**Background**

We build assembly lines for gearbox plants. Between two of our stations, operators lift steel planet carriers out of a buffer by hand all day. We need a pick-and-place robot with its own five-lane rack to take over. We expect to build 24 a year, one for each line.

**Goals**

- Hold at least 25 carriers and bring any of them to an operator at the front left, 750 to 950 mm above the floor.
- Also serve one place at the front right where a carrier is laid in by hand.
- Payload 10 kg.
- Finish a cycle from the farthest carrier within 12 s. Work two shifts a day, at about 60 carriers an hour.
- Never drop a carrier when power or air fails.

**Constraints**

- The carrier weighs 7 kg, is dry and stands 218 mm tall. Its flange is 155 mm across. Under the flange is a ring 112 mm across and 31 mm high, then a body 86 mm across. The shaft ends 70 mm below the ring. Carriers stand within 2 mm of their places.
- The neighbouring stations fix the lane pitch at 230 mm and the underside of the ring at 850 mm above the floor.
- The next station's gripper (2.6 kg, two M6 screws 76 mm apart) stands on our frame behind the left lane, its base 965 mm up.
- Floor space 2.4 x 3.8 m with doors shut, height 2.0 m, empty mass 1,000 kg.
- Supply: 200 V three-phase, 1.7 kW, and air at 0.6 MPa.
- Dry hall, 10 to 35 °C. The machine runs only inside the line's guard. Electrical equipment follows IEC 60204-1.
- Our shop machines, welds, cuts and folds metal, paints and wires. Outside firms cast, forge, mould plastics and rubber, extrude, print, grind, plate and make circuit boards, and catalogue parts are at hand.

## Design

**What the carrier's shape allows**

The carrier can hang by its ring on two rails, with its body between them. Its flange then stands free for the gripper. Lanes are 230 mm apart, so neighbouring flanges leave 75 mm across the lanes. Along a lane I want them close, at 170 mm, which leaves only 15 mm. The jaws must therefore close across the lanes.

Holding by friction fails. With half as much again for acceleration, 10 kg weighs 10 x 9.81 x 1.5 = 147 N. At a friction of 0.15, each jaw needs 147 / (2 x 0.15) = 490 N. A gripper with 25 mm pistons and 12 mm rods gives 0.6 MPa x 378 mm² = 227 N. So the fingers get toes that reach about 23 mm under the flange and carry it. A V in each toe, with 35° flanks, centres the ring.

Open toes clear the flange by 4.5 mm, and the fingers clear the next flange by 5.5 mm. The fingers are 6 mm steel, 60 mm wide. The grip pushes each toe outward 109 mm below the jaw, and half the load hangs 62 mm inward: (227 N x 109 mm + 75 N x 62 mm) / 360 mm³ = 82 MPa, which S235 bears.

**A bridge, not an arm**

The outer lanes are 920 mm apart, so the cross axis gets 940 mm. Travel along the lanes is 1,850 mm, from the front places to the last row. Upright travel is 350 mm, enough to carry one workpiece over the others.

An arm from one side would leave the other side open. Carriage, gripper and payload come to about 33 kg. On a 1.2 m arm with the cross axis's profile (about 0.57 x 10⁶ mm⁴) they would sag 4.7 mm, nearly the 5 mm by which the toes pass under the flange. The same profile as a bridge over 1,460 mm sags about 0.5 mm. That span leaves 18 mm between an open jaw and either side module at the end of travel.

**One driven side, kept square by its rails**

Two motors, or a cross shaft, would push both ends of the bridge. I drive only the left end. The left module has two size 20 rails with blocks 240 mm apart; the right has one rail. With the carriage at the far right, 5 m/s² puts about 370 N m on the left blocks, or some 770 N sideways on each. Such blocks carry several kilonewtons.

**Belts for the long axes, a screw for the upright one**

A 20 mm screw over 2.2 m whirls at about 430 rpm. With a 20 mm lead it would need 2,880 rpm for 960 mm/s. Belts have no such limit. A 24-tooth pulley of 8 mm pitch moves 192 mm a turn, and 3,000 rpm through 10:1 gives 960 mm/s.

- **Along the lanes:** about 81 kg at 5 m/s² needs 405 N. The 750 W motor gives 2.39 x 10 x 0.95 / 0.0306 = 740 N. The 2,200 N peak puts 67 N m on a reducer good for 70, but braking with the same motor torque puts 67 / 0.95² = 74 N m on it, so the amplifier must limit the torque; 405 N takes only 12 N m. Under a belt pull of 2.2 kN the 20 mm C45 shaft sees about 67 MPa in bending at its keyseat. With the twist that makes 105 MPa, doubled by the notch 210, and C45 yields at 305.
- **Across:** 33 kg needs 165 N, and the 400 W motor gives 390 N. Coupled in line with the pulley shaft, this motor would stand far out behind the bridge. It lies above the pulley instead, with a 1:1 belt between them.
- **Upright:** about 19 kg needs 186 N to hold and 281 N to lift at 5 m/s². A 400 W motor on a 16 x 10 mm ball screw gives 700 N and 500 mm/s. The screw can run back, so the motor has a 1.3 N m brake; holding takes 0.3 N m. The body and motor stay still and only the slider moves. The gripper's overhang puts about 600 N on each of its four miniature blocks.

Urethane bumpers end each axis. Along the lanes the moving mass brings ½ x 81 x 0.96² = 37 J at the motor's full speed, plus the drive's inertia; four bumpers take 56 J.

**Lanes and outlet**

Each lane is two steel flats, 25 x 60 mm, under acetal strips 15 mm thick. That lifts the ring 75 mm above the cross members, and the shaft needs 70. The ten flats weigh about 250 kg, a large share of the machine.

A powered conveyor at the outlet would need its own drive and guard. Two 16 mm rods sloping at 18° do the work by gravity, up to a friction of tan 18° = 0.32. Nickel and PTFE keep friction at 0.1 to 0.2. A 10 kg piece arrives with roughly 11 J, within the 14 J of its bumper, which meets the flange at the height of the centre of mass.

**Making 24 a year**

The frame is sawn S235 tube with laser-cut plates, welded and painted; that suits two a month and needs only jigs. Six head plates are drilled after welding, and shims level the side modules on them.

Module bodies and lids are 6063 extrusions, because long channels milled from solid would waste most of the bar and bend. The rail ledges are ground afterwards. The upright module uses only 16 m of each profile a year, so one pressing must last several years. Sliders, housings and supports are milled from 6061. Trays and cabinets are 2 mm folded sheet, and small covers are flat sheet. Motors, reducers, rails, screw, belts, gripper, valves and controls are bought.

**Cables, air and stopping**

Three cable chains follow the three axes. Each motor has one unbroken cable. An air tube runs to a valve on the carriage, and two go on to the gripper.

The stop circuit opens the contactor, drops the upright axis's brake and vents the air supply. The valve then centres and its check valves lock the jaws. The toes stay under the flange. The two belt axes stop on their amplifiers' dynamic brakes and have no holding brake.

**Building and servicing**

Frame and rack are welded, painted and fitted with strips. The three long modules are built on the bench with their rails and stops, the two driven ones with their belts too. Two junction boxes are hung under the side beams first. Then come the side modules, the bridge on its dowels, the carriage, the upright module and the gripper. Chains, control cabinet, operating panel and cables follow. Each lid is ringed by its slider and what the slider carries, so that has to be unbolted before the lid lifts off; this is the price of a closed cover. Two screws behind an end plate set each main belt, but their lock nuts lie under the lid.

**Against the brief**

- **25 carriers, every one reached:** met. The limit sensor trips 10 mm past the last row, so the last 300 mm of the lanes stay out of reach. Across, it trips 5 mm past the outer lanes.
- **Outlet height:** met, about 850 mm. The carrier must tip 18° onto the rods as the toes leave it; to be tested.
- **Hand place:** met, with only 3 mm left before the lower limit sensor.
- **Payload 10 kg:** met by the forces of the axes. The long fingers put about 227 N x 0.153 m = 35 N m on the rods of each jaw; whether the bought gripper bears that is to be checked against its maker's allowed moment, then tested.
- **12 s:** met by calculation. Two long moves at 0.6 m/s take 6.2 s, four upright ones 2.7 s and the jaws about 1 s, some 10 s in all. The slow ends of the two descents, 20 mm at 50 mm/s, add 0.4 s each, which makes some 10.7 s.
- **Two shifts:** the rate is met, 10.7 s of the 60 s for each carrier. Life of the small upright guides is to be worked out from their load rating and tested.
- **No drop:** met at ordinary stops by toes, brake and locked valve. A tube that bursts beyond the valve would free the jaws, so the check valves must move to the gripper's ports. A run into the bumpers at the motors' full speed, about 46 m/s² over 10 mm, would push 10 kg with 460 N. Along the lanes the 35° flanks would turn this into up to 460 / tan 35° = 657 N against the 2 x 227 = 454 N of both jaws, which may open them. The amplifiers therefore hold both belt axes to 0.6 m/s. The ½ x 10 x 0.6² = 1.8 J of the load then open each jaw by about 1.8 J / 454 N = 4 mm, and the toes reach 23 mm; to be tested.
- **Carriers 2 mm out of place:** met by the clearances. The gripper hangs 375 mm ahead of the bridge's middle, and the twist may lower it by 1 to 2 mm; to be tested.
- **Lane pitch, ring height and next station's gripper:** met, 230, 850 and 965 mm.
- **Space:** met, about 2.1 x 3.4 m and 1.79 m high.
- **Mass:** estimated at 850 kg, to be weighed.
- **Supply:** the motors' ratings add up to 1,550 W and the 24 V loads to about 70 W. Losses come on top. At 5 m/s² the axes need only 405 x 0.6 + 165 x 0.6 + 281 x 0.5 = 483 W; the draw is to be tested. Air: met, the jaws' 227 N is reckoned at 0.6 MPa.
- **10 to 35 °C:** met by the strips: from 20 to 35 °C their ends grow 540 mm x 0.0001 x 15 = 0.8 mm, and the holes leave 1 mm. The aluminium bridge grows 0.24 mm more than the steel frame; the force this puts on the side rails is to be worked out before release. The cabinet's fan carries off 85 W at a rise of 14 K; whether the losses stay within that is to be tested.
- **IEC 60204-1:** laid out for it. A start button should be white, grey, black or green, and a mushroom head is too easily pushed by accident, so this one is white and flush. The stop button's aluminium legend plate must become yellow; the rest is to be tested.
- **Guard:** its door switch is in the stop circuit. How it keeps hands from the gripper at the outlet and the hand place is open, and has to be asked of the buyer.

There is one more weak spot. On the way down, the limit sensor trips only 1 mm before the gripper's body would touch a carrier's shaft, and the bumper comes later still. The twist may use up that millimetre, so the sensor alone can't protect the carrier. The last 20 mm of each descent therefore run at 50 mm/s, and the amplifier limits the motor's downward torque there to 0.1 N m, so that a touch stops it. The motor then adds only 0.1 x 2π x 0.9 / 0.010 = 57 N to the weight that rests on the shaft.

design.py (build123d, millimetres) builds the pieces and their assembly, and ends with product, the parts list, where each made piece names the folder of its shop programs. Part 1 of 5:

FILE: design.py
"""Three-axis pick-and-place gantry over a five-lane rack.

The X axis runs along the lanes (y), the Y axis along the bridge (x), the Z axis upright.
"""
import math
from contextlib import contextmanager
from functools import cache

from build123d import *


UP, DOWN, LEFT, RIGHT, FRONT, BACK = (0, 0, 1), (0, 0, -1), (-1, 0, 0), (1, 0, 0), (0, -1, 0), (0, 1, 0)
SIDES = (-1, 1)
CUT = Mode.SUBTRACT

# Metric screws: pitch, tap drill, clearance hole, counterbore, cap head, key
PITCH = {3: 0.5, 4: 0.7, 5: 0.8, 6: 1, 8: 1.25, 16: 2}
CORE = {3: 2.5, 4: 3.3, 5: 4.2, 6: 5, 8: 6.8, 16: 14}
CLEAR = {3: 3.4, 4: 4.5, 5: 5.5, 6: 6.6, 8: 9}
SINK = {3: 6.5, 4: 8, 5: 9.5, 6: 11, 8: 14}
HEAD = {3: 5.5, 4: 7, 5: 8.5, 6: 10, 8: 13}
KEY = {3: 2.5, 4: 3, 5: 4, 6: 5, 8: 6}
LEAD_IN = 0.5  # chamfer on seats and shaft ends
EDGE_BREAK = 0.3  # filed at the bench before coating: the ends of tubes and profiles, and sheets that fit neither the tumbler nor the mill
PRESS = 0.02  # M7 seats of outer rings; a dowel's hole is so much under size in one piece, and over size in the other
REAM_STOCK, REAM_RUN_OUT = 0.2, 0.5
CLINCH = {3: (4.2, 6.3, 1.5), 4: (5.4, 7.9, 2), 6: (8.75, 11, 4)}  # self-clinching nuts: hole, body, height; standoffs M3 take the same hole
STUD_D = 4  # hole of a flush clinch stud M4
# Every screw on a moving link, a tensioner or a plastic piece takes medium thread locker.

# Shaft circlip DIN 471 20 x 1.2
EXTERNAL_CIRCLIP_T = 1.2  # ring thickness
EXTERNAL_CIRCLIP_LUG = 4  # height of the lugs, across the ring
EXTERNAL_CIRCLIP_B = 2.6  # ring's width opposite the gap
EXTERNAL_CIRCLIP_HOLE = 2  # plier holes
EXTERNAL_CIRCLIP_WIDE = 4  # width of a lug, along the ring
EXTERNAL_CIRCLIP_GROOVE = 19  # groove diameter
EXTERNAL_CIRCLIP_GAP = 3.6  # gap between the lugs, fitted

# Frame; tubes are (width, height, wall)
POST, BEAM, TIE, REAR_TIE = (80, 150, 4), (80, 180, 4), (80, 80, 4), (80, 100, 4)
POST_X, POST_Y = 840, (495, 2425)
FOOT_Z, FOOT_W, FOOT_T, ANCHOR_PITCH, ANCHOR_D, JACK_X = 30, 200, 20, 150, 18, 70
HEAD_Z, HEAD_T, HEAD_REACH = 1294, 15, 225
SHIM_T = 1  # chosen from 0.3 to 2 at each head plate, so that both side modules lie level within 0.1
HEAD_Y = (POST_Y[0], sum(POST_Y) / 2, POST_Y[1])
HEAD_SCREW_PITCH = (100, 80)
GUSSET_T, GUSSET_R = 12, 22
GUSSET = [(0, 0), (143, 0), (143, -22), (115, -48), (45, -48), (45, -158), (22, -180), (0, -180)]
TIE_Z, REAR_TIE_Z = 530, 1135
POST_L = HEAD_Z - FOOT_Z - FOOT_T
BEAM_Y = POST_Y[0] + POST[1] / 2
BEAM_L = POST_Y[1] - POST_Y[0] - POST[1]
TIE_L = 2 * POST_X - POST[0]

# Rack
LANE_PITCH, LANE_GAUGE, RACK_Z = 230, 124, 850
LANES = [k * LANE_PITCH for k in range(-2, 3)]
RAIL_W, RAIL_H, RACK_L, SHORT_START = 25, 60, 2280, 380
STRIP_W, STRIP_T, STRIP_L, STRIP_END, STRIP_SINK = 32, 15, 1140, 30, 6
STRIP_SEAT, STRIP_FLOAT = 14, 7  # flange screws at 1 N m; the end holes leave the acetal 1 mm to grow
STRIP_GAP = 3  # the two strips of a rail grow toward each other as they warm
MARK_START, MARK_PITCH, MARK_W, MARK_DEPTH = 128, 190, 3, 1
SHORT_STRIP_L = RACK_L - SHORT_START - STRIP_L
MEMBER, FRONT_MEMBER = (50, 50, 3), (50, 50, 4)
MEMBER_TOP = RACK_Z - STRIP_T - RAIL_H
MEMBER_Y, MEMBER_L, FRONT_MEMBER_L = (405, 815, 1355, 1805, 2255), 1140, 645
STRETCHER_X, STRETCHER_L = 520, 2085
RACK_POST_L = MEMBER_TOP - 2 * MEMBER[1] - TIE_Z - TIE[1] / 2
LEG_PLATE_T = 20
LEG_L = MEMBER_TOP - MEMBER[1] - FOOT_Z - LEG_PLATE_T
ROW_Y, ROW_PITCH, ROWS = 1290, 170, 5
RING_R, RING_H = 56, 31  # the workpiece's ring, under its flange
WORKPIECE = [(9, -70), (9, -32), (38, -32), (43, -26), (43, 0), (RING_R, 0), (RING_R, RING_H), (75.5, RING_H), (77.5, 33), (77.5, 51), (75.5, 53), (62, 53),
             (62, 72), (36, 72), (36, 112), (33, 115), (21, 115), (21, 136), (13, 138), (13, 146), (11, 148), (0, 148)]
WORKPIECE_INSIDE = [(0, 62), (46, 62), (46, 6), (30, 6), (30, -26), (3, -26), (3, -70)]  # the room of its gears, and the shaft's oil way

# Chute over the left lane: a workpiece slides down two round rods on its ring, so the toes under its flange stay clear of them.
# It is set down 30 below the rods' upper ends; the origin lies between those.
CHUTE_X, CHUTE_Y, CHUTE_Z, CHUTE_L = -455, 215, 1005, 650
CHUTE_SLOPE = 18  # it runs up to a friction of 0.32, and the rods' nickel and PTFE coat has 0.1 to 0.2
ROD_D, ROD_X = 16, 52
CHUTE_SIDE_X, CHUTE_SIDE_T, CHUTE_SIDE_H, CHUTE_LEG_W, CHUTE_LEG_GAP = 64, 25, 50, 60, 3
LUG_W, LUG_T, LUG_AT = 25, 8, (45, 250, 455)
CHUTE_TIE_Y, CHUTE_TIE_Z = 270, 925  # behind the hanging part of a workpiece that is set down
CHUTE_END_T, CHUTE_END_TOP = 20, 44  # it holds the bumper level with the workpiece's flange
CHUTE_STOP, CHUTE_STOP_SCREWS, CHUTE_STOP_SINK = (200, 50, 12), (-80, 0, 80), 6.5
CHUTE_ARM, CHUTE_ARM_HOLES, CHUTE_ARMS = (110, 30, 10), (35, 90), {-1: (-330, 800), 1: (-365, 765)}
CHUTE_EYE, CHUTE_POLE = (42, 56, 85), 52
CHUTE_WINDOW_W, CHUTE_WINDOW_Z = 22, (15, 75)  # for the beam across the chute; the sensor is set in height behind it

# Side table with its blue stops
TABLE_X, TABLE_Y, TABLE_L, TABLE_W, TABLE_T = 485, 175, 580, 250, 12
TABLE_WINDOW, TABLE_TIE_X, APRON = (470, 66), (270, 470), (50, 75, 3)
TABLE_STOPS = [(x, s * 57) for x in (-96, 180) for s in SIDES]  # the gripper takes the workpiece whose ring lies against the left pair
TABLE_EYES, TABLE_EYE_H = [(-90, 100), (-52, -70)], 50
TABLE_STOP, TABLE_STOP_PITCH, SLEEVE = (62, 30, 42), 36, (6.4, 10, 20)

# Belt modules: x along the travel from the idler end, z = 0 on the body's upper edge
MODULE_W, MODULE_WALL, CHANNEL_W, CHANNEL_Z, WEB_T = 150, 10, 56, -50, 5
LEDGE_Z, LEDGE_T, GUIDE_Y, MOUNT_Y = -30, 8, 42, 50
SHOULDER_H, SHOULDER_RELIEF = 3, 1  # the ledges are ground, and so is the shoulder that the first rail lies against; the second is set by the first
X_DEPTH, Y_DEPTH, X_LENGTH, Y_LENGTH = 85, 55, 2424, 1488
X_GROOVE_Z, Y_GROOVE_Z, GROOVE_W, GROOVE_DEPTH = -65, -51, 11, 3
PORTS = [(s * 70, z) for s in SIDES for z in (-8, -32)]  # M5 in the body's ends
X_PORTS = PORTS + [(s * 70, -75) for s in SIDES]
LID_LOW, LID_TOP, LID_T, LID_FLAT = 22, 35, 3, 62
LID_RIB, LID_RIB_Z = (54, 58), 19  # held flat on its stop blocks, the long lid sags 3 at most, and clears the belt clamp by 6.7
END_T, END_COVER = 12, (80, 112, 2)
END_COVER_SCREWS = [(y, 27) for y in (-33, -11, 11, 33)] + [(s * 33, z) for s in SIDES for z in (-22, -70)]
SLIDER_L, SLIDER_LOW, SLIDER_TOP, EAR_IN, EAR_TOP = 160, 2, 12, 77, 44
X_EAR = Y_EAR = 90
EAR_R = 1  # on the outer corners of the X sliders' ears
EAR_MIDDLE = (EAR_IN + Y_EAR) / 2
X_EAR_SCREWS = [(a * 55, b * EAR_MIDDLE) for a in SIDES for b in SIDES]
Y_EAR_SCREWS = [(a * 50, b * EAR_MIDDLE) for a in SIDES for b in SIDES]
X_PLATE, Y_PLATE = (0, 320), (-SLIDER_L / 2, SLIDER_L / 2)  # the X sliders reach back behind the bridge, and their long base keeps it square
X_BLOCK_AT, Y_BLOCK_AT, BLOCK_PAD, STRIKER = 120, 48, (40, 15, 3), (10, 20)
X_EAR_DOWELS = [(0, s * EAR_MIDDLE) for s in SIDES]
CLAMP_L, CLAMP_W, CLAMP_Z, CLAMP_CAP_T, CLAMP_TEETH = 106, 50, 8, 5, 6
CLAMP_SCREWS = [(x, s * 20) for x in (-40, -8, 8, 40) for s in SIDES]
STOP, STOP_Y, STOP_SCREWS, STOP_GRIP, STOP_LID_SCREW, STOP_DOWEL = (60, 20), 39, (24, 52), 32, 38, 10
BUMPER, LARGE_BUMPER, BUMPER_Z = 15, (20, 25), 10  # at the motors' full speed four large ones take the 46 J of X, and two the 17 J of Y, within 10 mm
PULLEY_Z, IDLER_AT, DRIVE_AT = -14, 109, 53
BELT_PITCH, BELT_W, PULLEY_TEETH, PULLEY_W, PULLEY_FLANGE = 8, 30, 24, 36, 66
BELT_FORM = (0.686, 1.554, 3.2, 2.7, 1.3)  # HTD: land, back, tooth depth, half root, half tip
PULLEY_R = PULLEY_TEETH * BELT_PITCH / (2 * math.pi)
TENSION_AT, TENSION_L, TENSION_W, TENSION_Y, TENSION_SINK = 8, 34, 98, 14, 7
TENSION_SCREW, TENSION_DOWEL, TENSION_GROOVE = 10, 24, (6.1, 9)  # from the block's back; the groove's width and depth
FORK_BACK, FORK_NOSE, FORK_SLOT, FORK_SLOT_W, FORK_W, FORK_TOP = 55, 20, 42, 39, 55, 10
AXLE_D, AXLE_FIT = 15, 0.01
IDLER_BORE = 36  # the shoulder between the idler's outer rings
HOUSING_L, HOUSING_W, HOUSING_H, HOUSING_SLOT, HOUSING_SLOT_L, WING_T, HOUSING_SCREW = 110, 92, 82, 64, 97, 12, 26
HOUSING_SCREWS = [(a * HOUSING_SCREW, b * HOUSING_SCREW) for a in SIDES for b in SIDES]
HOUSING_DOWELS = (-31, 31)
PULLEY_COVER_SCREWS, COUPLING_COVER_SCREWS = [(-40, -39), (-40, 39), (50.5, 0)], [(-14, 12), (14, 83)]
CORNER_R = 10.5
DRIVE_BEARING, IDLER_BEARING, FIXED_BEARING, FLOATING_BEARING = (20, 47, 14, 28.6), (15, 42, 13, 23.7), (12, 28, 8, 17.1), (10, 26, 8, 15.1)
SHAFT = [(20.01, -51, -47.3), (EXTERNAL_CIRCLIP_GROOVE, -47.3, -46), (20.01, -46, 46), (25, 46, 73), (19.99, 73, 101)]  # diameter, from, to; k6 in the 6204 bearings
SHAFT_KEYS = [(6, 56, 0, 6.5), (6, 25, 87, 6.5)]  # DIN 6885: width, length, middle, floor from the axis
PULLEY_HUB, PULLEY_SET = 36, 24  # two set screws press on the key
CAP_W, CAP_T, CAP_HOLE = 68, 6, 40
BELL_W, BELL_L, BELL_DEPTH, BELL_PILOT, BELL_SCREW, BELL_WINDOW, BELL_SINK = 80, 90, 66, 60, 33.5, (40.6, 50), 50
STAGE_W, STAGE_TEETH, STAGE_FLANGE, STAGE_CENTRES, STAGE_Y, STAGE_SET, BUSH_D = 25, 28, 76, 88, 88.5, 2, 38  # 1:1 belt in the motor box, pulled with 1000 N at most
MOTOR_PLATE_W, MOTOR_PLATE_T, MOTOR_PLATE_STEP, MOTOR_PLATE_SEAT = 76, 23, 42, 10
SMALL_PILOT, SMALL_CIRCLE = 40, 52  # face of a size 60 planetary reducer: pilot 40, M5 on 52
SMALL_SCREWS = [(a * SMALL_CIRCLE / 2, b * SMALL_CIRCLE / 2) for a, b in ((1, 0), (0, 1), (-1, 0), (0, -1))]
SERVO_60, SERVO_80 = (60, 50, 70, 14, 25, 5), (80, 70, 90, 19, 35, 6)  # flange, pilot, screw circle, shaft, shaft length, screws
X_MOTOR_L, Y_MOTOR_L, Z_MOTOR_L, X_REDUCER_L, Y_REDUCER_L = 112, 98, 126, 100, 60
SOCKET_D, SOCKET_L, SOCKET_BACK = 17, 12, 13  # keyed round socket M17 x 1, from the motor's far end
PLUG_D, PLUG_SPAN, PLUG_AXIS, PLUG_NECK = 28, (5.5, 32), 21, (18, 20)  # from the socket's root

# Profile rails: width, height, pitch, screw, counterbore and its depth, assembled height, block width, length, hole pitches, thread depth
RAIL_20 = (20, 17.5, 60, 5, 9.5, 8.5, 30, 44, 77.5, 36, 32, 6)
RAIL_15 = (15, 15, 60, 4, 7.5, 5.3, 28, 34, 61.4, 26, 26, 5)
RAIL_12 = (12, 8, 25, 3, 6, 4.5, 13, 27, 34.7, 15, 20, 3.5)
RAIL_HOLE = {5: 6, 4: 4.5, 3: 3.5}  # by its screw, as the rails are sold
X_RAIL_L, Y_RAIL_L, Z_RAIL_L = 2190, 1120, 460

X_SIDE, X_START, X_AT, X_RANGE = 730, 360, 445, (-280, 1570)
Y_START, Y_AT, Y_RANGE = -811, 789, (-448, 492)  # on the Y bumpers an open jaw stands 18 from the side modules and the head plates
Z_RANGE, JAW_STROKE = (-305, 45), 55
X_OVERRUN, Y_OVERRUN, Z_OVERRUN = 20, 5, (10, 5)  # from the limit sensors to the bumpers; Z's lower one trips before the gripper's body meets a workpiece
HOME_BACK = 50  # from a limit sensor to the home sensor
X_SWEEP, Y_SWEEP = ([at + travel[k] + plate[k] for k in range(2)] for at, travel, plate in ((X_AT, X_RANGE, X_PLATE), (Y_AT, Y_RANGE, Y_PLATE)))  # what the sliders' plates pass over
X_TOP = HEAD_Z + HEAD_T + SHIM_T + X_DEPTH
BRIDGE_FOOT_L, BRIDGE_FOOT_T = 400, 18
BRIDGE_FOOT_SCREWS = [(x, s * MOUNT_Y) for x in (135, 270) for s in SIDES]  # inward from the side module's middle
BRIDGE_FOOT_DOWELS = [(105, MOUNT_Y), (292, MOUNT_Y)]  # pressed into the bridge; the first goes into a round hole of the foot, the second into a slot
DOWEL_SLOT_W, DOWEL_SLOT_FLOAT, DOWEL_SLOT_DEPTH = 8 + PRESS, 1, 11
Y_TOP = X_TOP + EAR_TOP + BRIDGE_FOOT_T + Y_DEPTH
BOX, BOX_START = (197, 220, 186), 1482

# Carriage, from the middle of the Y slider
CARRIAGE_X, CARRIAGE_BACK, CARRIAGE_T, CARRIAGE_ARM = (-144, 80), 155, 15, -70
UPRIGHT_X, UPRIGHT_Z, UPRIGHT_T, UPRIGHT_SINK = (-73, 52), (-50, 77), 20, 10
UPRIGHT_TONGUE = (60, -170)  # it reaches down behind the vertical module: width, lower end
UPRIGHT_SCREWS, UPRIGHT_DOWELS = [(s * x, z) for s in SIDES for x, z in ((24, 18), (36, 51))], [(s * 42, 18) for s in SIDES]
VALVE_X, VALVE, VALVE_SCREWS = -76, (30, 100, 62), (-76, 36)

# Vertical module: y = 0 on its back, z = 0 under it
Z_BOTTOM, Z_HEIGHT, Z_W, Z_D, Z_CAP_T = 1050, 696, 105, 75, 12
Z_CROWN_R = (8, 120)
Z_BACK_T, Z_WALL, Z_WALL_D, Z_LID_EDGE, Z_LID_RIB, Z_LID_T = 8, 4.5, 52, 64.5, 38, 3
Z_PORTS, Z_LID_PORTS = [(s * 44, -4) for s in SIDES], [(s * 43.5, -69) for s in SIDES]
Z_MOUNT, Z_MOUNT_DOWELS = [(s * 12, z) for s in SIDES for z in (305, 390, 475)], (320, 460)
Z_SEAT, Z_SEAT_R, Z_SEAT_PLAY = 7, 5.5, {-1: 0.05, 1: 0.6}  # the rails lie in milled grooves: the first by its walls, the second is set by the first
Z_BLOCK_RIB, Z_CAP_DOWELS = (6, 2), [(s * 20, -4) for s in SIDES]
Z_AXIS, Z_GUIDE_X, Z_BLOCK_AT, Z_RAIL_AT = -40, 32, 29, 250
Z_AT, Z_SLIDER_L, Z_SLIDER_W, Z_WING, Z_EAR, Z_EAR_FRONT = 380, 96, 92, (-63, -53), (54, 66), -78
Z_EAR_SCREWS, Z_EAR_DOWELS = [(s * 60, z) for s in SIDES for z in (38, 20, -8)], [(s * 60, -30) for s in SIDES]
SCREW_D, SCREW_LEAD, NUT_D, NUT_L, NUT_FLANGE, NUT_SCREW = 16, 10, 28, 57, (48, 40, 10), 13.4
NUT_RECESS_W, NUT_SINK = 50, 5  # the nut's flange is sunk into the slider, so that the upper bumper has its stroke
NUT_Z = Z_SLIDER_L / 2 - NUT_SINK
SUPPORT_Z, SUPPORT_H, SUPPORT_W, SUPPORT_LIP, Z_BUMPER_X = 488, 19.7, 84, 23, 33
SUPPORT_GAP = 0.3  # the fixed bearings stand proud of their support, so that its screws clamp the outer rings
SUPPORT_SCREWS, SUPPORT_DOWELS = [(a * 19, b * 17) for a in SIDES for b in SIDES], [(s * 27, 10) for s in SIDES]
MOUNT_H, MOUNT_W, MOUNT_BORE, MOUNT_FLOOR, MOUNT_FRONT = 48, 70, 40, 3, 30
MOUNT_SCREWS = [(s * 29, z) for s in SIDES for z in (12, 26)]
Z_SOCKET_HOLE = 20  # behind the motor's plug
Z_BLOCK_SINK = 21

# Gripper, from the middle of its body
GRIP_AHEAD, GRIP_BELOW, GRIPPER = 265, 111, (150, 80, 50)
JAW_X, JAW_T, JAW_W, JAW_TAB = 147, 20, 70, (12, 26)
PISTON_D, PISTON_L, PISTON_AT, GRIP_ROD, RACK_AT, PINION_R, GLAND_L = 25, 12, (-20, -7), 12, (13, 15), 7, 13  # inside
GRIPPER_SCREWS = [(a * 62, b * 30) for a in SIDES for b in SIDES]
GRIPPER_DOWELS = [(s * 25, -28) for s in SIDES]
AIR_PORT_X = 39
BRACKET_T, BRACKET_W, RIB_X, RIB_T, RIB_H, RIB_START = 10, 135, 42, 8, 28, 35
FINGER_T, FINGER_W, FINGER_TOP, FINGER_R = 6, 60, -29, 8
TOE_Z, TOE_TIP, TOE_ROOT = -163, 82, 125  # with the toes 5 under the flange, the body is 10 over the workpiece's shaft
TOE_W, TOE_FLARE, TOE_MOUTH, TOE_FLANK, TOE_R = 80, 15, 76, 35, 10  # the V's flanks are steeper than the friction angle of dry steel
TOE_APEX = TOE_TIP + TOE_MOUTH / 2 * math.tan(math.radians(TOE_FLANK))
FINGER_SCREWS = [(s * 15, -39) for s in SIDES]
OPEN_EYE_X, SHUT_EYE_X, EYE_GAP = 157, 97, 1  # one sensor sees the open jaw, the other a jaw that has shut on nothing
EYE_ARM_START, EYE_ARM_END, EYE_ARM_W, EYE_ARM_T, EYE_ARM_SCREWS = 50, 10, 24, 4, (56, 68)
HUB, HUB_Y, HUB_SCREW, CARRIAGE_HUB = (66, 40, 49), 30, (22, 26), (10, -10)

# Cable chains: (width, height, link pitch)
CHAIN, Z_CHAIN, CHAIN_WALL, CHAIN_TAB, CHAIN_SCREW = (56, 24, 30), (56, 18, 22), 1.6, 24, 14
COMB_L, COMB_Z, COMB_TEETH = 10, 3, range(-20, 21, 10)
TRAY_IN, TRAY_OUT, TRAY_CHAIN_Y, TRAY_SCREW_Z = 32, 16, 48, 24
X_TRAY, Y_TRAY = ((-1010, 30), 82, (-860, -460, -60), 4), ((-880, 590), 136, (-840, -400, 40, 440), 5)  # ends, width, screws and their size
X_TRAY_AT, X_TRAY_Z, X_CHAIN_END, X_CHAIN_LOOP = 1135, -158, 18, 280
Y_TRAY_AT, Y_TRAY_Z, Y_CHAIN_END, Y_CHAIN_LOOP = 881, -53, -102, 341
Z_CHAIN_X, Z_CHAIN_TOP, Z_CHAIN_END, Z_CHAIN_LOOP, Z_ARM_FRONT = -112, 32, 0, 164, -80
SHEET_T, ARM_T, ARM_R = 2, 4, 5

# Cabinets: (width, height, depth)
SIDE_BOX, CABINET, PANEL, DOOR_D, DOOR_SCREW = (394, 320, 154), (456, 300, 150), (456, 420, 126), 26, 18
SIDE_BOX_BACK, SIDE_BOX_Y, SIDE_BOX_SCREW, SIDE_DOOR_SCREWS = 869, 770, (130, 17), (150, 115)
DOOR_PLAY, DOOR_SEAL = 2, (10, 3)  # room for the folds' scatter and the coat
GLAND_HOLE, GLAND_Z, SIDE_GLANDS, CABINET_GLANDS = 20.5, 70, range(-126, 127, 36), (-175, -117, -67, 50, 85, 120, 155)
EARTH_GLAND_X, EARTH_GLAND_HOLE = 190, 12.5
TERMINALS, TERMINALS_Y, PANEL_TERMINALS_X = (270, 44, 80), -85, 25
GROMMET, COLUMN_HOLE_Z = (24, 27, 16), 120  # hole, flange, bore
AIR_UNIT, AIR_UNIT_Y, AIR_UNIT_SCREW = (60, 160, 60), 1830, 38
BOARD, BOARD_SCREW, BOARD_PROPS, STANDOFF_L = (150, 90, 1.6), (69, 39), [(0, -18), (18, 22)], 12
BOARD_UPPER, BOARD_LOWER, BOARD_EDGE = (-54, -36, -21, -8, 5, 34), [16.5 * k for k in range(-3, 4)], 38  # the rows of terminals
PANEL_X, PANEL_BACK, CABINET_X, CABINET_BACK, STAND_TOP = -915, -60, -168, 2800, 1210
STAND_BASE, COLUMN, COLUMN_TOP, NECK, STAND_PLATE_T, STAND_FLANGE, STAND_SCREW, STAND_Z = (300, 15), (80, 80, 3), 1082, (60, 3), 6, (444, 96), (214, 38), 54
STAND_SCREWS = [(a * STAND_SCREW[0], b * STAND_SCREW[1]) for a in SIDES for b in SIDES]
NECK_BORE = NECK[0] - 2 * NECK[1]
COLUMN_L = COLUMN_TOP - STAND_BASE[1]
NECK_L = STAND_TOP - COLUMN_TOP - 2 * STAND_PLATE_T
SCREEN, SCREEN_AT, SCREEN_CUT, SCREEN_SCREW = (256, 180), (47, -3), (232, 156), (122, 70)
BUTTON_HOLE, BUTTON_X, BUTTON_Z, BUTTON_PITCH = 22.5, -186, 71, (52, 57)
NAME_PLATE, NAME_Z, LAMP_Z, LAMP_HOLE, LAMP_X = (416, 66, 1), 160, -8, 8, (-148, -128, -108, -88, 109, 129, 149)
NAME_SCREWS = [(x, s * 26) for x in (-200, 0, 200) for s in SIDES]
ALARM, ALARM_X, ALARM_SCREW, SOCKET_AT = (168, 160, 90), 8, 60, (-135, 55)
HINGES = {PANEL: (141, -117), CABINET: (100, -100)}
BEACON_D, BEACON_L, BEACON_AT = 102, 114, (-108, 97)
BUTTONS = {(0, 0): "Key switch", (1, 0): "Green button", (0, 1): "Green button", (1, 1): "Yellow button", (0, 2): "Selector", (1, 2): "Yellow button",
           (0, 3): "Yellow button", (1, 3): "Black button", (0, 4): "Stop button", (1, 4): "Black button", **{(k, 4): "Blanking plug" for k in range(2, 7)}, (7, 4): "Start button"}
CONTROLS = {"Servo amplifier 750 W": ((60, 168, 130), [(-175, 20)]), "Servo amplifier 400 W": ((40, 168, 130), [(-117, 20), (-67, 20)]),
            "Power supply": ((50, 125, 110), [(-12, 20)]), "Controller": ((80, 100, 85), [(63, 20)]), "Safety relay": ((22.5, 100, 110), [(123, 20)]),
            "Safety contactor": ((45, 100, 95), [(164, 70)]), "Main breaker": ((54, 80, 80), [(166, -52)])}  # size and places in the cabinet
SWITCH, SWITCH_AT, SWITCH_GLAND = (90, 120, 80), (90, 20), 22  # the main switch is on the cabinet's back, and is worked from outside the guard
FAN, FAN_PITCH, FAN_BORE, FAN_HUB, FAN_FLANGE, VENT_AT = (80, 25), 71.5, 76.4, 35, 4, (85, 58)  # through two filters, 18 m3/h carry off 85 W at 14 K
FILTER, FILTER_SEAT = (86, 10), 3
CABINET_EARTH, DOOR_EARTH, BEAM_EARTH = [(x, -125) for x in (50, 80, 110)], (30, -60), (1660, 1690)
TRAY_EARTH, CARRIAGE_EARTH = [(-855, 35), (-855, 62)], (35, 60)
HINGE_PLAY, HINGE_SCREW = 3, (18, 12)
REAR_UNIT, REAR_UNIT_Y, REAR_UNIT_Z, REAR_PLATE, REAR_SCREW = (150, 70, 70), POST_Y[1], 955, (100, 80, 10), 38
RACK_BOX, RACK_BOX_X, RACK_BOX_SCREW = (150, 70, 150), -105, 85


# Features that many pieces share

def block(x, y, z, mode=Mode.ADD):
    """A box between two values on each axis."""
    with Locations((min(x), min(y), min(z))):
        Box(max(x) - min(x), max(y) - min(y), max(z) - min(z), align=Align.MIN, mode=mode)


def mid(width, at=0):
    return at - width / 2, at + width / 2


def bosses(points, way, d, length, mode=Mode.ADD):
    """Cylinders that stand out from the points along way."""
    with Locations(*[Plane(p, z_dir=way) for p in points]):
        Cylinder(d / 2, length, align=(Align.CENTER, Align.CENTER, Align.MIN), mode=mode)


def holes(points, way, d, depth):
    """Holes into a face that looks along way."""
    bosses(points, -Vector(way), d, depth, CUT)


def tapped(points, way, m, depth, blind=True):
    holes(points, way, m, depth)
    if blind:
        holes(points, way, CORE[m], depth + 3 * PITCH[m])


def reamed(points, way, d, depth, blind=True):
    """Dowel holes; a blind one is drilled deeper than it is reamed."""
    holes(points, way, d, depth)
    if blind:
        holes(points, way, round(d) - REAM_STOCK, depth + REAM_RUN_OUT)


def counterbored(points, way, m, depth, sink):
    holes(points, way, CLEAR[m], depth)
    holes(points, way, SINK[m], sink)


def seat(point, way, d, depth):
    """A bore with its lead-in."""
    holes([point], way, d, depth)
    with Locations(Plane(point, z_dir=way)):
        Cone(d / 2, d / 2 + LEAD_IN, LEAD_IN, align=(Align.CENTER, Align.CENTER, Align.MAX), mode=CUT)


def hexagon(plane, across, length, mode=Mode.ADD):
    with BuildSketch(plane) as flats:
        RegularPolygon(across / 2, 6, major_radius=False)
    extrude(flats.sketch, length, mode=mode)


def outline(plane, points, radii=None):
    """A closed sketch; radii rounds the corners with those numbers."""
    with BuildSketch(plane) as shape:
        with BuildLine():
            Polyline(*points, close=True)
        make_face()
        for k, r in (radii or {}).items():
            fillet(shape.vertices().sort_by_distance(points[k])[0], r)
    return shape.sketch


def rounded(plane, w, h, r, at=(0, 0)):
    with BuildSketch(plane) as shape:
        with Locations(at):
            RectangleRounded(w, h, r)
    return shape.sketch


def slot(plane, length, w, at=(0, 0), angle=0):
    with BuildSketch(plane) as shape:
        with Locations(at):
            SlotOverall(length, w, rotation=angle)
    return shape.sketch


def both_halves(half):
    return half + [(-a, b) for a, b in half[::-1] if a]


def symmetric(plane, half, radii):
    """A sketch from its right half, with those corners rounded on both sides."""
    return outline(plane, both_halves(half), {**radii, **{-1 - k: r for k, r in radii.items()}})


def folded(plane, line, t=SHEET_T, r=None):
    """The section of a bent sheet, from the corners of its middle line."""
    with BuildSketch(plane) as section:
        with BuildLine():
            FilletPolyline(*line, radius=(r or t) + t / 2)
        trace(line_width=t)
    return section.sketch


def across_y(y=0):
    """A sketch plane with x and z as its axes; it looks to the front."""
    return Plane.XZ.offset(-y)


def tube(size, length, plane=Plane.XY):
    w, h, wall = size
    with BuildPart() as bar:
        with BuildSketch(plane):
            RectangleRounded(w, h, 2 * wall)
            RectangleRounded(w - 2 * wall, h - 2 * wall, wall, mode=CUT)
        extrude(amount=length)
        chamfer(bar.faces().filter_by(plane).edges(), EDGE_BREAK)
    return bar.part


def pan(size, t=SHEET_T):
    """A sheet with four sides folded up; its back lies on z = 0. The welds of a case's corners aren't drawn."""
    w, h, d = size
    with BuildPart() as sheet:
        for plane, span, length in ((Plane.XZ, w, h), (Plane.YZ, h, w)):
            side = span / 2 - t / 2
            extrude(folded(plane, [(-side, d), (-side, t / 2), (side, t / 2), (side, d)], t), length / 2 - 2 * t, both=True)
        for s in SIDES:  # the sides reach into the corners
            block((s * w / 2, s * (w / 2 - t)), mid(h - 2 * t - 0.6), (2 * t, d))
            block(mid(w - 2 * t - 0.6), (s * h / 2, s * (h / 2 - t)), (2 * t, d))
        chamfer(sheet.edges().filter_by_position(Axis.Z, d / 2, d).filter_by(lambda edge: edge.length > t + EDGE_BREAK), EDGE_BREAK)
    return sheet.part


def square(half, z=0):
    return [(a * half, b * half, z) for a in SIDES for b in SIDES]


# Frame

def make_post():
    return tube(POST, POST_L)


def make_post_foot():
    with BuildPart() as foot:
        extrude(rounded(Plane.XY, FOOT_W, FOOT_W, 10), FOOT_T)
        holes(square(ANCHOR_PITCH / 2, FOOT_T), UP, ANCHOR_D, FOOT_T)  # M16 anchors
        tapped([(JACK_X, 0, FOOT_T)], UP, 16, FOOT_T, blind=False)
    return foot.part


def side_beam(tray):
    with BuildPart() as beam:
        add(tube(BEAM, -BEAM_L, Plane.XZ))
        tapped([(a * SIDE_BOX_SCREW[1], SIDE_BOX_Y - BEAM_Y + b * SIDE_BOX_SCREW[0], -BEAM[1] / 2) for a in SIDES for b in SIDES], DOWN, 4, BEAM[2], blind=False)
        if tray:
            z = X_TOP + X_TRAY_Z + TRAY_SCREW_Z - HEAD_Z + BEAM[1] / 2
            tapped([(-BEAM[0] / 2, X_START + X_TRAY_AT + x - BEAM_Y, z) for x in X_TRAY[2]], LEFT, 4, BEAM[2], blind=False)
            tapped([(-BEAM[0] / 2, y - BEAM_Y, 0) for y in (*mid(2 * AIR_UNIT_SCREW, AIR_UNIT_Y), *BEAM_EARTH)], LEFT, 4, BEAM[2], blind=False)
    return beam.part


def make_left_beam():
    return side_beam(tray=True)


def make_right_beam():
    return side_beam(tray=False)


def make_side_tie():
    return tube(TIE, -BEAM_L, Plane.XZ)


def make_cross_tie():
    return tube(TIE, TIE_L, Plane.YZ)


def make_rear_tie():
    return tube(REAR_TIE, TIE_L, Plane.YZ)


HEAD_SCREWS = [(POST_X - X_SIDE + a * HEAD_SCREW_PITCH[0] / 2, b * HEAD_SCREW_PITCH[1] / 2) for a in SIDES for b in SIDES]


def make_head_plate():
    """Drilled after welding; the side modules are shimmed level on the six plates."""
    with BuildPart() as plate:
        block((-POST[0] / 2, HEAD_REACH - POST[0] / 2), mid(POST[1]), (0, HEAD_T))
        holes([(x, y, HEAD_T) for x, y in HEAD_SCREWS], UP, CLEAR[8], HEAD_T)
    return plate.part


def make_shim():
    with BuildPart() as shim:
        block(mid(MODULE_W, POST_X - X_SIDE), mid(POST[1]), (0, SHIM_T))
        holes([(x, y, SHIM_T) for x, y in HEAD_SCREWS], UP, CLEAR[8], SHIM_T)
    return shim.part


def make_gusset():
    with BuildPart() as gusset:
        extrude(outline(Plane.XZ, GUSSET, {4: GUSSET_R}), GUSSET_T / 2, both=True)
    return gusset.part


# Rack

def make_stretcher():
    return tube(MEMBER, -STRETCHER_L, Plane.XZ)


def make_rack_post():
    return tube(MEMBER, RACK_POST_L)


def make_cross_member():
    return tube(MEMBER, MEMBER_L, Plane.YZ)


def make_front_member():
    with BuildPart() as member:
        add(tube(FRONT_MEMBER, FRONT_MEMBER_L, Plane.YZ))
        tapped([(MEMBER_L / 2 + RACK_BOX_X + s * RACK_BOX_SCREW, 0, -MEMBER[1] / 2) for s in SIDES], DOWN, 4, FRONT_MEMBER[2], blind=False)
    return member.part


def make_leg():
    return tube(MEMBER, LEG_L)


def make_leg_plate():
    with BuildPart() as plate:
        extrude(rounded(Plane.XY, MEMBER[0], MEMBER[1], 2 * MEMBER[2]), LEG_PLATE_T)
        tapped([(0, 0, LEG_PLATE_T)], UP, 16, LEG_PLATE_T, blind=False)
    return plate.part


def strip_screws(length):
    return STRIP_END, length / 2, length - STRIP_END


def rack_rail(first):
    with BuildPart() as rail:
        block(mid(RAIL_W), (0, first + STRIP_L), (0, RAIL_H))
        tapped([(0, y, RAIL_H) for y in (*strip_screws(first), *(first + y for y in strip_screws(STRIP_L)))], UP, 5, 9)
    return rail.part


def make_long_rail():
    return rack_rail(STRIP_L)


def make_short_rail():
    return rack_rail(SHORT_STRIP_L)


def wear_strip(length):
    with BuildPart() as strip:
        block(mid(STRIP_W), mid(length - STRIP_GAP, length / 2), (0, STRIP_T))
        for y in range(MARK_START, length, MARK_PITCH):
            block(mid(STRIP_W), mid(MARK_W, y), (STRIP_T - MARK_DEPTH, STRIP_T), CUT)
        points = [(0, y, STRIP_T) for y in strip_screws(length)]
        holes(points, UP, STRIP_SEAT, STRIP_SINK)
        holes(points[::2], UP, STRIP_FLOAT, STRIP_T)
        holes(points[1:2], UP, CLEAR[5], STRIP_T)
    return strip.part


def make_long_strip():
    return wear_strip(STRIP_L)


def make_short_strip():
    return wear_strip(SHORT_STRIP_L)


def make_chute_side():
    """It lies along its sloping upper edge. Its leg is welded to the rack's front member, and its tail holds the tie."""
    c, s = math.cos(math.radians(CHUTE_SLOPE)), math.sin(math.radians(CHUTE_SLOPE))
    top, low, half = -LUG_T / 2, -LUG_T / 2 - CHUTE_SIDE_H, MEMBER[0] / 2

    def sloped(y, z):
        return (y - CHUTE_Y) * c + (z - CHUTE_Z) * s, (z - CHUTE_Z) * c - (y - CHUTE_Y) * s

    def under(y):
        return (y - CHUTE_Y + low * s) / c, low

    leg = [(-CHUTE_LEG_W, MEMBER_TOP - MEMBER[1]), (0, MEMBER_TOP - MEMBER[1]), (0, MEMBER_TOP), (-CHUTE_LEG_GAP, MEMBER_TOP)]
    tail = [((CHUTE_TIE_Z - half - CHUTE_Z - low * c) / s, low), *(sloped(CHUTE_TIE_Y + half, CHUTE_TIE_Z + k * half) for k in SIDES), sloped(CHUTE_TIE_Y - half, CHUTE_TIE_Z + half)]
    points = [(0, top), (-CHUTE_L, top), (-CHUTE_L, low), under(-CHUTE_LEG_W), *(sloped(*p) for p in leg), under(-CHUTE_LEG_GAP), *tail]
    with BuildPart() as side:
        extrude(outline(Plane.YZ, points), CHUTE_SIDE_T / 2, both=True)
        chamfer(side.faces().filter_by(Axis.X).edges(), EDGE_BREAK)
        tapped([(0, -y, top) for y in LUG_AT], UP, 8, 18)
    return side.part


def make_chute_tie():
    return tube(MEMBER, 2 * CHUTE_SIDE_X, Plane.YZ)


def make_chute_rod():
    with BuildPart() as rod:
        bosses([(0, 0, 0)], FRONT, ROD_D, CHUTE_L - 1)
    return rod.part


def make_rod_lug():
    with BuildPart() as lug:
        block((ROD_X + ROD_D / 2 - CHUTE_SIDE_X - CHUTE_SIDE_T / 2, CHUTE_SIDE_T / 2), mid(LUG_W), mid(LUG_T))
        holes([(0, 0, LUG_T / 2)], UP, CLEAR[8], LUG_T)
    return lug.part


def make_chute_end():
    with BuildPart() as end:
        block(mid(2 * (CHUTE_SIDE_X + CHUTE_SIDE_T)), mid(CHUTE_END_T), (-LUG_T / 2 - CHUTE_SIDE_H, CHUTE_END_TOP))
        tapped([(x, 0, CHUTE_END_TOP) for x in CHUTE_STOP_SCREWS], UP, 6, 13)
    return end.part


def make_chute_stop():
    """Its bumper meets the flange's rim, at the height of the centre of mass, so the workpiece stays on its ring."""
    w, d, t = CHUTE_STOP
    with BuildPart() as stop:
        extrude(rounded(Plane.XY, w, d, 3), t)
        counterbored([(x, 0, t) for x in CHUTE_STOP_SCREWS], UP, 6, t, CHUTE_STOP_SINK)
        tapped([(0, d / 2, t / 2)], BACK, 6, 12)
    return stop.part


def make_chute_arm():
    length, w, t = CHUTE_ARM
    with BuildPart() as arm:
        block((0, length), mid(w), (0, t))
        tapped([(x, 0, t) for x in CHUTE_ARM_HOLES], UP, 8, t, blind=False)
    return arm.part


def make_long_apron():
    return tube(APRON, TABLE_L, Plane.YZ)


def make_short_apron():
    return tube(APRON, 2 * APRON[0] - TABLE_W, Plane.XZ)


def make_table_tie():
    return tube(MEMBER, TABLE_Y + TABLE_W / 2 - SHORT_START, Plane.XZ)


def make_table_top():
    with BuildPart() as top:
        extrude(rounded(Plane.XY, TABLE_L, TABLE_W, 5), TABLE_T)
        extrude(rounded(Plane.XY, *TABLE_WINDOW, 6), TABLE_T, mode=CUT)
        tapped([(x + s * TABLE_STOP_PITCH / 2, y, TABLE_T) for x, y in TABLE_STOPS for s in SIDES], UP, 6, TABLE_T, blind=False)
        tapped([(x + 14, y, TABLE_T) for x, y in TABLE_EYES], UP, 4, TABLE_T, blind=False)
    return top.part


def make_table_stop():
    w, d, h = TABLE_STOP
    with BuildPart() as stop:
        extrude(outline(Plane.XY, both_halves([(w / 2 - 8, -d / 2), (w / 2, 8 - d / 2), (w / 2, d / 2)])), h)
        points = [(s * TABLE_STOP_PITCH / 2, 0, h) for s in SIDES]
        holes(points, UP, 15, h - SLEEVE[2])
        holes(points, UP, SLEEVE[1] + 0.1, h)  # steel sleeves take the screws' force
    return stop.part


def make_rear_post():
    return tube(MEMBER, REAR_UNIT_Z - TIE_Z - TIE[1] / 2)


def make_rear_plate():
    w, d, t = REAR_PLATE
    with BuildPart() as plate:
        extrude(rounded(Plane.XY, w, d, 5), t)
        holes([(s * REAR_SCREW, 0, t) for s in SIDES], UP, CLEAR[6], t)
    return plate.part


# Belt modules

def shoulder_y(rail):
    return -GUIDE_Y - rail[0] / 2


def module_section(depth, groove, rail, spare=0):
    """The extruded body: a ledge for a rail on each side of the belt's channel. The die leaves spare on what is ground."""
    w, c, y, ledge = MODULE_W / 2, CHANNEL_W / 2, shoulder_y(rail), LEDGE_Z + spare
    inner = w - MODULE_WALL
    half = [(w, -depth), (w, groove), (w - GROOVE_DEPTH, groove + 1), (w - GROOVE_DEPTH, groove + GROOVE_W - 1), (w, groove + GROOVE_W), (w, 0),
            (inner, 0), (inner, ledge), (c, ledge), (c, CHANNEL_Z)]
    cells = [((s * (c + WEB_T), s * inner), (LEDGE_T - depth, LEDGE_Z - LEDGE_T)) for s in SIDES]
    if depth > Y_DEPTH:
        cells.append(((-c, c), (WEB_T - depth, CHANNEL_Z - WEB_T)))
    with BuildSketch(Plane.YZ) as section:
        add(symmetric(Plane.XY, half, {0: 1, 5: 3, 9: 0.5}))
        with Locations((-inner, LEDGE_Z)):
            Rectangle(inner + y + spare, SHOULDER_H, align=Align.MIN)
        with Locations((y, LEDGE_Z)):
            RectangleRounded(2 * SHOULDER_RELIEF, 2 * SHOULDER_RELIEF, 0.5, mode=CUT)
        for (a, b), (p, q) in cells:
            with Locations(((a + b) / 2, (p + q) / 2)):
                RectangleRounded(abs(b - a), q - p, 2, mode=CUT)
    return section.sketch


def rail_holes(rail, length, middle=0):
    count = int((length - 14) // rail[2]) + 1
    return [middle + (k - (count - 1) / 2) * rail[2] for k in range(count)]


def stop_faces(sweep):
    """Where the stop blocks' faces stand, and the way in which each looks."""
    return [(sweep[0] - LARGE_BUMPER[1], 1), (sweep[1] + LARGE_BUMPER[1], -1)]


def behind_stops(sweep, distances, z):
    return [(x - way * k, s * STOP_Y, z) for x, way in stop_faces(sweep) for s in SIDES for k in distances]


def sensor_places(sweep, plate, overrun):
    """Lower limit, home and upper limit; the slider's ear is their target."""
    low = sweep[0] - plate[0] - SLIDER_L / 2 + overrun
    return low, low + HOME_BACK, sweep[1] - overrun


TENSION_DOWELS = [(TENSION_AT + TENSION_DOWEL, s * STOP_Y, LEDGE_Z) for s in SIDES]


def module_body(length, depth, groove, ports, rail, rail_length, guides, sweep, mounts, sensors=()):
    """The driven bodies are those with sensors."""
    middle = sum(sweep) / 2
    with BuildPart() as body:
        extrude(module_section(depth, groove, rail), length, dir=RIGHT)
        chamfer(body.faces().filter_by(Axis.X).edges(), EDGE_BREAK)
        tapped([(x, s * GUIDE_Y, LEDGE_Z) for x in rail_holes(rail, rail_length, middle) for s in guides], UP, rail[3], LEDGE_T, blind=False)
        tapped(behind_stops(sweep, STOP_SCREWS, LEDGE_Z), UP, 6, LEDGE_T, blind=False)
        reamed(behind_stops(sweep, [STOP_DOWEL], LEDGE_Z), UP, 6 - PRESS, LEDGE_T, blind=False)
        tapped([(x, s * MOUNT_Y, -depth) for x in mounts for s in SIDES], DOWN, 8 if depth > Y_DEPTH else 6, LEDGE_T, blind=False)
        tapped([(0, y, z) for y, z in ports], LEFT, 5, 14)
        tapped([(length, y, z) for y, z in (PORTS if sensors else ports)], RIGHT, 5, 14)
        if sensors:
            tapped([(TENSION_AT + TENSION_SCREW, s * STOP_Y, LEDGE_Z) for s in SIDES], UP, 6, LEDGE_T, blind=False)
            reamed(TENSION_DOWELS, UP, 6 - PRESS, LEDGE_T, blind=False)
            tapped([(x, MODULE_W / 2, -7) for x in sensors], BACK, 3, MODULE_WALL, blind=False)
    return body.part


X_SENSORS, Y_SENSORS = sensor_places(X_SWEEP, X_PLATE, X_OVERRUN), sensor_places(Y_SWEEP, Y_PLATE, Y_OVERRUN)
X_MOUNTS = [y - X_START + s * HEAD_SCREW_PITCH[1] / 2 for y in HEAD_Y for s in SIDES]
Y_MOUNTS = [s * (X_SIDE - x) - Y_START for s in SIDES for x, _ in BRIDGE_FOOT_SCREWS[::2]]
Y_DOWELS = [(s * (X_SIDE - x) - Y_START, -s * y, -Y_DEPTH) for s in SIDES for x, y in BRIDGE_FOOT_DOWELS]
# Two rails beside the belt keep the bridge square. The guide module has one, and is set parallel by running the bridge along before its screws are drawn tight.
X_GUIDES = {-1: SIDES, 1: [-1]}


def make_x_drive_body():
    return module_body(X_LENGTH, X_DEPTH, X_GROOVE_Z, X_PORTS, RAIL_20, X_RAIL_L, X_GUIDES[-1], X_SWEEP, X_MOUNTS, X_SENSORS)


def make_x_guide_body():
    return module_body(X_LENGTH, X_DEPTH, X_GROOVE_Z, X_PORTS, RAIL_20, X_RAIL_L, X_GUIDES[1], X_SWEEP, X_MOUNTS)


def make_y_body():
    with BuildPart() as body:
        add(module_body(Y_LENGTH, Y_DEPTH, Y_GROOVE_Z, PORTS, RAIL_15, Y_RAIL_L, SIDES, Y_SWEEP, Y_MOUNTS, Y_SENSORS))
        tapped([(Y_TRAY_AT + x, MODULE_W / 2, Y_TRAY_Z + TRAY_SCREW_Z) for x in Y_TRAY[2]], BACK, 5, 8)
        reamed(Y_DOWELS, DOWN, 8 - PRESS, LEDGE_T, blind=False)
    return body.part


def lid_section():
    w, under = MODULE_W / 2, LID_TOP - LID_T
    rib = [(LID_RIB[1], under), (LID_RIB[1], LID_RIB_Z), (LID_RIB[0], LID_RIB_Z), (LID_RIB[0], under)]
    half = [(LID_FLAT, LID_TOP), (w, LID_LOW + 6), (w, LID_LOW), (w - LID_T, LID_LOW), (w - LID_T, LID_LOW + 4), (LID_FLAT - 1, under), *rib]
    return symmetric(Plane.YZ, half, {0: 12, 1: 4, 5: 6, 7: 1, 8: 1})


def module_lid(length, sweep):
    with BuildPart() as lid:
        extrude(lid_section(), length, dir=RIGHT)
        chamfer(lid.faces().filter_by(Axis.X).edges(), EDGE_BREAK)
        holes(behind_stops(sweep, [STOP_LID_SCREW], LID_TOP), UP, CLEAR[4], LID_T)
    return lid.part


def make_x_lid():
    return module_lid(X_LENGTH, X_SWEEP)


def make_y_lid():
    return module_lid(Y_LENGTH, Y_SWEEP)


def end_plate(depth, ports):
    w = MODULE_W / 2 + 2
    with BuildPart() as plate:
        extrude(outline(Plane.YZ, both_halves([(w - 5, -depth), (w, 5 - depth), (w, LID_LOW + 6), (LID_FLAT, LID_TOP + 1)])), END_T, dir=LEFT)
        counterbored([(-END_T, y, z) for y, z in ports], LEFT, 5, END_T, 5)
        holes([(-END_T, s * TENSION_Y, PULLEY_Z) for s in SIDES], LEFT, 8, END_T)  # the key reaches the tension screws
    return plate.part


def make_x_end_plate():
    with BuildPart() as plate:
        add(end_plate(X_DEPTH, X_PORTS))
        tapped([(-END_T, y, z) for y, z in END_COVER_SCREWS], LEFT, 3, END_T, blind=False)
    return plate.part


def make_y_end_plate():
    return end_plate(Y_DEPTH, PORTS)


def make_end_cover():
    w, h, t = END_COVER
    with BuildPart() as cover:
        extrude(rounded(Plane.YZ, w, h, 2, (0, LID_TOP - h / 2)), -t)
        holes([(-t, y, z) for y, z in END_COVER_SCREWS], LEFT, CLEAR[3], t)
    return cover.part


def block_screws(rail, at, guides, spread=GUIDE_Y):
    return [(s * at + a * rail[9] / 2, g * spread + b * rail[10] / 2) for s in SIDES for g in guides for a in SIDES for b in SIDES]


def block_screw_z(rail):
    return LEDGE_Z + rail[6] + 10.5 - rail[11]

def slider(plate, ear, ear_screws, rail, at):
    """A plate under the lid, with an ear on each side of it. The first rail's blocks lie against two pads, and the bumpers meet four strikers."""
    low, middle, inside = LEDGE_Z + rail[6], sum(plate) / 2, rail[7] / 2 - GUIDE_Y
    half = [(MODULE_W / 2 - 13, low), (MODULE_W / 2 - 13, SLIDER_LOW), (ear, SLIDER_LOW), (ear, EAR_TOP), (EAR_IN, EAR_TOP), (EAR_IN, SLIDER_TOP)]
    with BuildPart() as piece:
        extrude(outline(Plane.YZ.offset(-SLIDER_L / 2), both_halves(half)), plate[1] + SLIDER_L / 2, dir=RIGHT)
        if plate[0] > -SLIDER_L / 2:  # only the ears reach under the whole bridge
            extrude(rounded(Plane.XY.offset(low), SLIDER_L, 2 * EAR_IN, CORNER_R, (plate[0] - SLIDER_L / 2, 0)), SLIDER_TOP - low, mode=CUT)
        for s, end in zip(SIDES, plate):
            block(mid(BLOCK_PAD[0], middle + s * at), (inside, inside + BLOCK_PAD[1]), (low - BLOCK_PAD[2], low))
            for k in SIDES:
                block((end, end - s * STRIKER[0]), mid(STOP[1], k * STOP_Y), (SLIDER_TOP, STRIKER[1]))
        extrude(rounded(Plane.XY.offset(CLAMP_Z), CLAMP_L + 12, CLAMP_W + 5, 5.5, (middle, 0)), SLIDER_TOP - CLAMP_Z, mode=CUT)
        counterbored([(middle + x, y, SLIDER_TOP) for x, y in block_screws(rail, at, SIDES)], UP, rail[3], SLIDER_TOP - low, SLIDER_TOP - block_screw_z(rail))
        tapped([(middle + x, y, CLAMP_Z) for x, y in CLAMP_SCREWS], UP, 4, CLAMP_Z - low + BLOCK_PAD[2], blind=False)
        tapped([(x, y, EAR_TOP) for x, y in ear_screws], UP, 6, 16)
    return piece.part


def make_x_slider():
    with BuildPart() as piece:
        add(slider(X_PLATE, X_EAR, X_EAR_SCREWS, RAIL_20, X_BLOCK_AT))
        fillet(piece.edges().filter_by(Axis.Z).filter_by(lambda edge: abs(edge.center().Y) > EAR_MIDDLE), EAR_R)
        tapped([(s * 20, X_EAR, 22) for s in SIDES], BACK, 5, X_EAR - EAR_IN, blind=False)
        reamed([(x, y, EAR_TOP) for x, y in X_EAR_DOWELS], UP, 8 - PRESS, 11)
    return piece.part


def make_y_slider():
    with BuildPart() as piece:
        add(slider(Y_PLATE, Y_EAR, Y_EAR_SCREWS, RAIL_15, Y_BLOCK_AT))
        tapped([(x, -Y_EAR, z) for x, z in UPRIGHT_SCREWS if z < EAR_TOP], FRONT, 6, Y_EAR - EAR_IN, blind=False)
        reamed([(x, -Y_EAR, z) for x, z in UPRIGHT_DOWELS], FRONT, 8 - PRESS, Y_EAR - EAR_IN, blind=False)
    return piece.part


CLAMP_TOP = round(PULLEY_Z + PULLEY_R - BELT_FORM[0], 2)
BELT_TOP = round(PULLEY_Z + PULLEY_R + BELT_FORM[1], 2)


def make_belt_clamp():
    """Its grooves take six teeth of each belt end."""
    with BuildPart() as clamp:
        block(mid(CLAMP_L), mid(CLAMP_W), (CLAMP_Z, CLAMP_TOP))
        for k in range(-CLAMP_TEETH, CLAMP_TEETH + 1):
            block(mid(5.5, k * BELT_PITCH), mid(CLAMP_W), (CLAMP_TOP - 3.4, CLAMP_TOP), CUT)
        holes([(x, y, CLAMP_TOP) for x, y in CLAMP_SCREWS], UP, CLEAR[4], CLAMP_TOP - CLAMP_Z)
    return clamp.part


def make_clamp_cap():
    """It lies on the belt's back, and on the clamp beside the belt."""
    with BuildPart() as cap:
        block(mid(CLAMP_L), mid(CLAMP_W), (CLAMP_TOP, BELT_TOP + CLAMP_CAP_T))
        block(mid(CLAMP_L), mid(BELT_W + 1), (CLAMP_TOP, BELT_TOP - 0.03), CUT)
        holes([(x, y, BELT_TOP + CLAMP_CAP_T) for x, y in CLAMP_SCREWS], UP, CLEAR[4], BELT_TOP + CLAMP_CAP_T - CLAMP_TOP)
    return cap.part


def make_stop_block():
    """It carries a bumper on its face and the lid on its top."""
    top = LID_TOP - LID_T
    with BuildPart() as stop:
        block((-STOP[0], 0), mid(STOP[1]), (LEDGE_Z, top))
        counterbored([(-x, 0, top) for x in STOP_SCREWS], UP, 6, top - LEDGE_Z, top - LEDGE_Z - STOP_GRIP)
        reamed([(-STOP_DOWEL, 0, LEDGE_Z)], DOWN, 6 + PRESS, 9)
        tapped([(-STOP_LID_SCREW, 0, top)], UP, 4, 9)
        tapped([(0, 0, BUMPER_Z)], RIGHT, 6, 12)
    return stop.part


def make_tension_block():
    """A groove across its underside goes over two dowels in the ledges, which take the belt's pull."""
    top = LID_LOW - 2
    with BuildPart() as piece:
        block((0, TENSION_L), mid(TENSION_W), (LEDGE_Z, top))
        block(mid(TENSION_GROOVE[0], TENSION_DOWEL), mid(TENSION_W), (LEDGE_Z, LEDGE_Z + TENSION_GROOVE[1]), CUT)
        counterbored([(TENSION_SCREW, s * STOP_Y, top) for s in SIDES], UP, 6, top - LEDGE_Z, top - LEDGE_Z - STOP_GRIP)
        counterbored([(0, s * TENSION_Y, PULLEY_Z) for s in SIDES], LEFT, 6, TENSION_L, TENSION_SINK)
    return piece.part


def make_idler_fork():
    low, top = CHANNEL_Z - PULLEY_Z, FORK_TOP - PULLEY_Z
    with BuildPart() as fork:
        block((-FORK_BACK, FORK_NOSE), mid(FORK_W), (low, top))
        extrude(rounded(Plane.XY.offset(low), 2 * FORK_SLOT, FORK_SLOT_W, CORNER_R), top - low, mode=CUT)
        seat((0, FORK_W / 2, 0), BACK, AXLE_D, FORK_W)
        tapped([(-FORK_BACK, s * TENSION_Y, 0) for s in SIDES], LEFT, 6, FORK_BACK - FORK_SLOT + 3, blind=False)
        tapped([(0, (FORK_W + FORK_SLOT_W) / 4, top)], UP, 4, top, blind=False)
    return fork.part


def make_idler_axle():
    with BuildPart() as axle:
        Cylinder((AXLE_D - AXLE_FIT) / 2, FORK_W)
        chamfer(axle.edges().filter_by(GeomType.CIRCLE), LEAD_IN)
    return axle.part


def make_drive_housing():
    """From the pulley's middle; the wings close the body's end."""
    with BuildPart() as housing:
        block((-DRIVE_AT, HOUSING_L - DRIVE_AT), mid(HOUSING_W), mid(HOUSING_H))
        block((-DRIVE_AT, WING_T - DRIVE_AT), mid(MODULE_W + 2), mid(HOUSING_H))
        extrude(rounded(Plane.XY, 2 * HOUSING_SLOT_L, HOUSING_SLOT, CORNER_R, (-DRIVE_AT, 0)), HOUSING_H / 2, both=True, mode=CUT)
        for s in SIDES:
            seat((0, s * HOUSING_W / 2, 0), (0, s, 0), DRIVE_BEARING[1] - PRESS, DRIVE_BEARING[2])
            tapped([(x, s * HOUSING_W / 2, z) for x, z in HOUSING_SCREWS], (0, s, 0), 5, DRIVE_BEARING[2], blind=False)
            tapped([(x, y, s * HOUSING_H / 2) for x, y in PULLEY_COVER_SCREWS], (0, 0, s), 4, 7)
        counterbored([(WING_T - DRIVE_AT, y, z - PULLEY_Z) for y, z in PORTS], RIGHT, 5, WING_T, 5)
        reamed([(x, HOUSING_W / 2, 0) for x in HOUSING_DOWELS], BACK, 5 - PRESS, 7)
    return housing.part


def make_pulley_cover():
    with BuildPart() as cover:
        extrude(rounded(Plane.XY, HOUSING_L, HOUSING_W, 2, (HOUSING_L / 2 - DRIVE_AT, 0)), SHEET_T)
        holes([(x, y, SHEET_T) for x, y in PULLEY_COVER_SCREWS], UP, CLEAR[4], SHEET_T)
    return cover.part


def make_drive_shaft():
    with BuildPart() as shaft:
        for d, start, end in SHAFT:
            bosses([(0, start, 0)], BACK, d, end - start)
        ends = shaft.edges().filter_by(GeomType.CIRCLE).group_by(Axis.Y)
        chamfer(ends[0] + ends[-1], LEAD_IN)
        for w, length, y, floor in SHAFT_KEYS:
            extrude(slot(Plane.XY.offset(floor), length, w, (0, y), 90), w, mode=CUT)
    return shaft.part


def make_bearing_cap():
    with BuildPart() as cap:
        extrude(rounded(Plane.XZ, CAP_W, CAP_W, 8), CAP_T)
        holes([(0, 0, 0)], BACK, CAP_HOLE, CAP_T)
        holes([(x, 0, z) for x, z in HOUSING_SCREWS], BACK, CLEAR[5], CAP_T)
    return cap.part
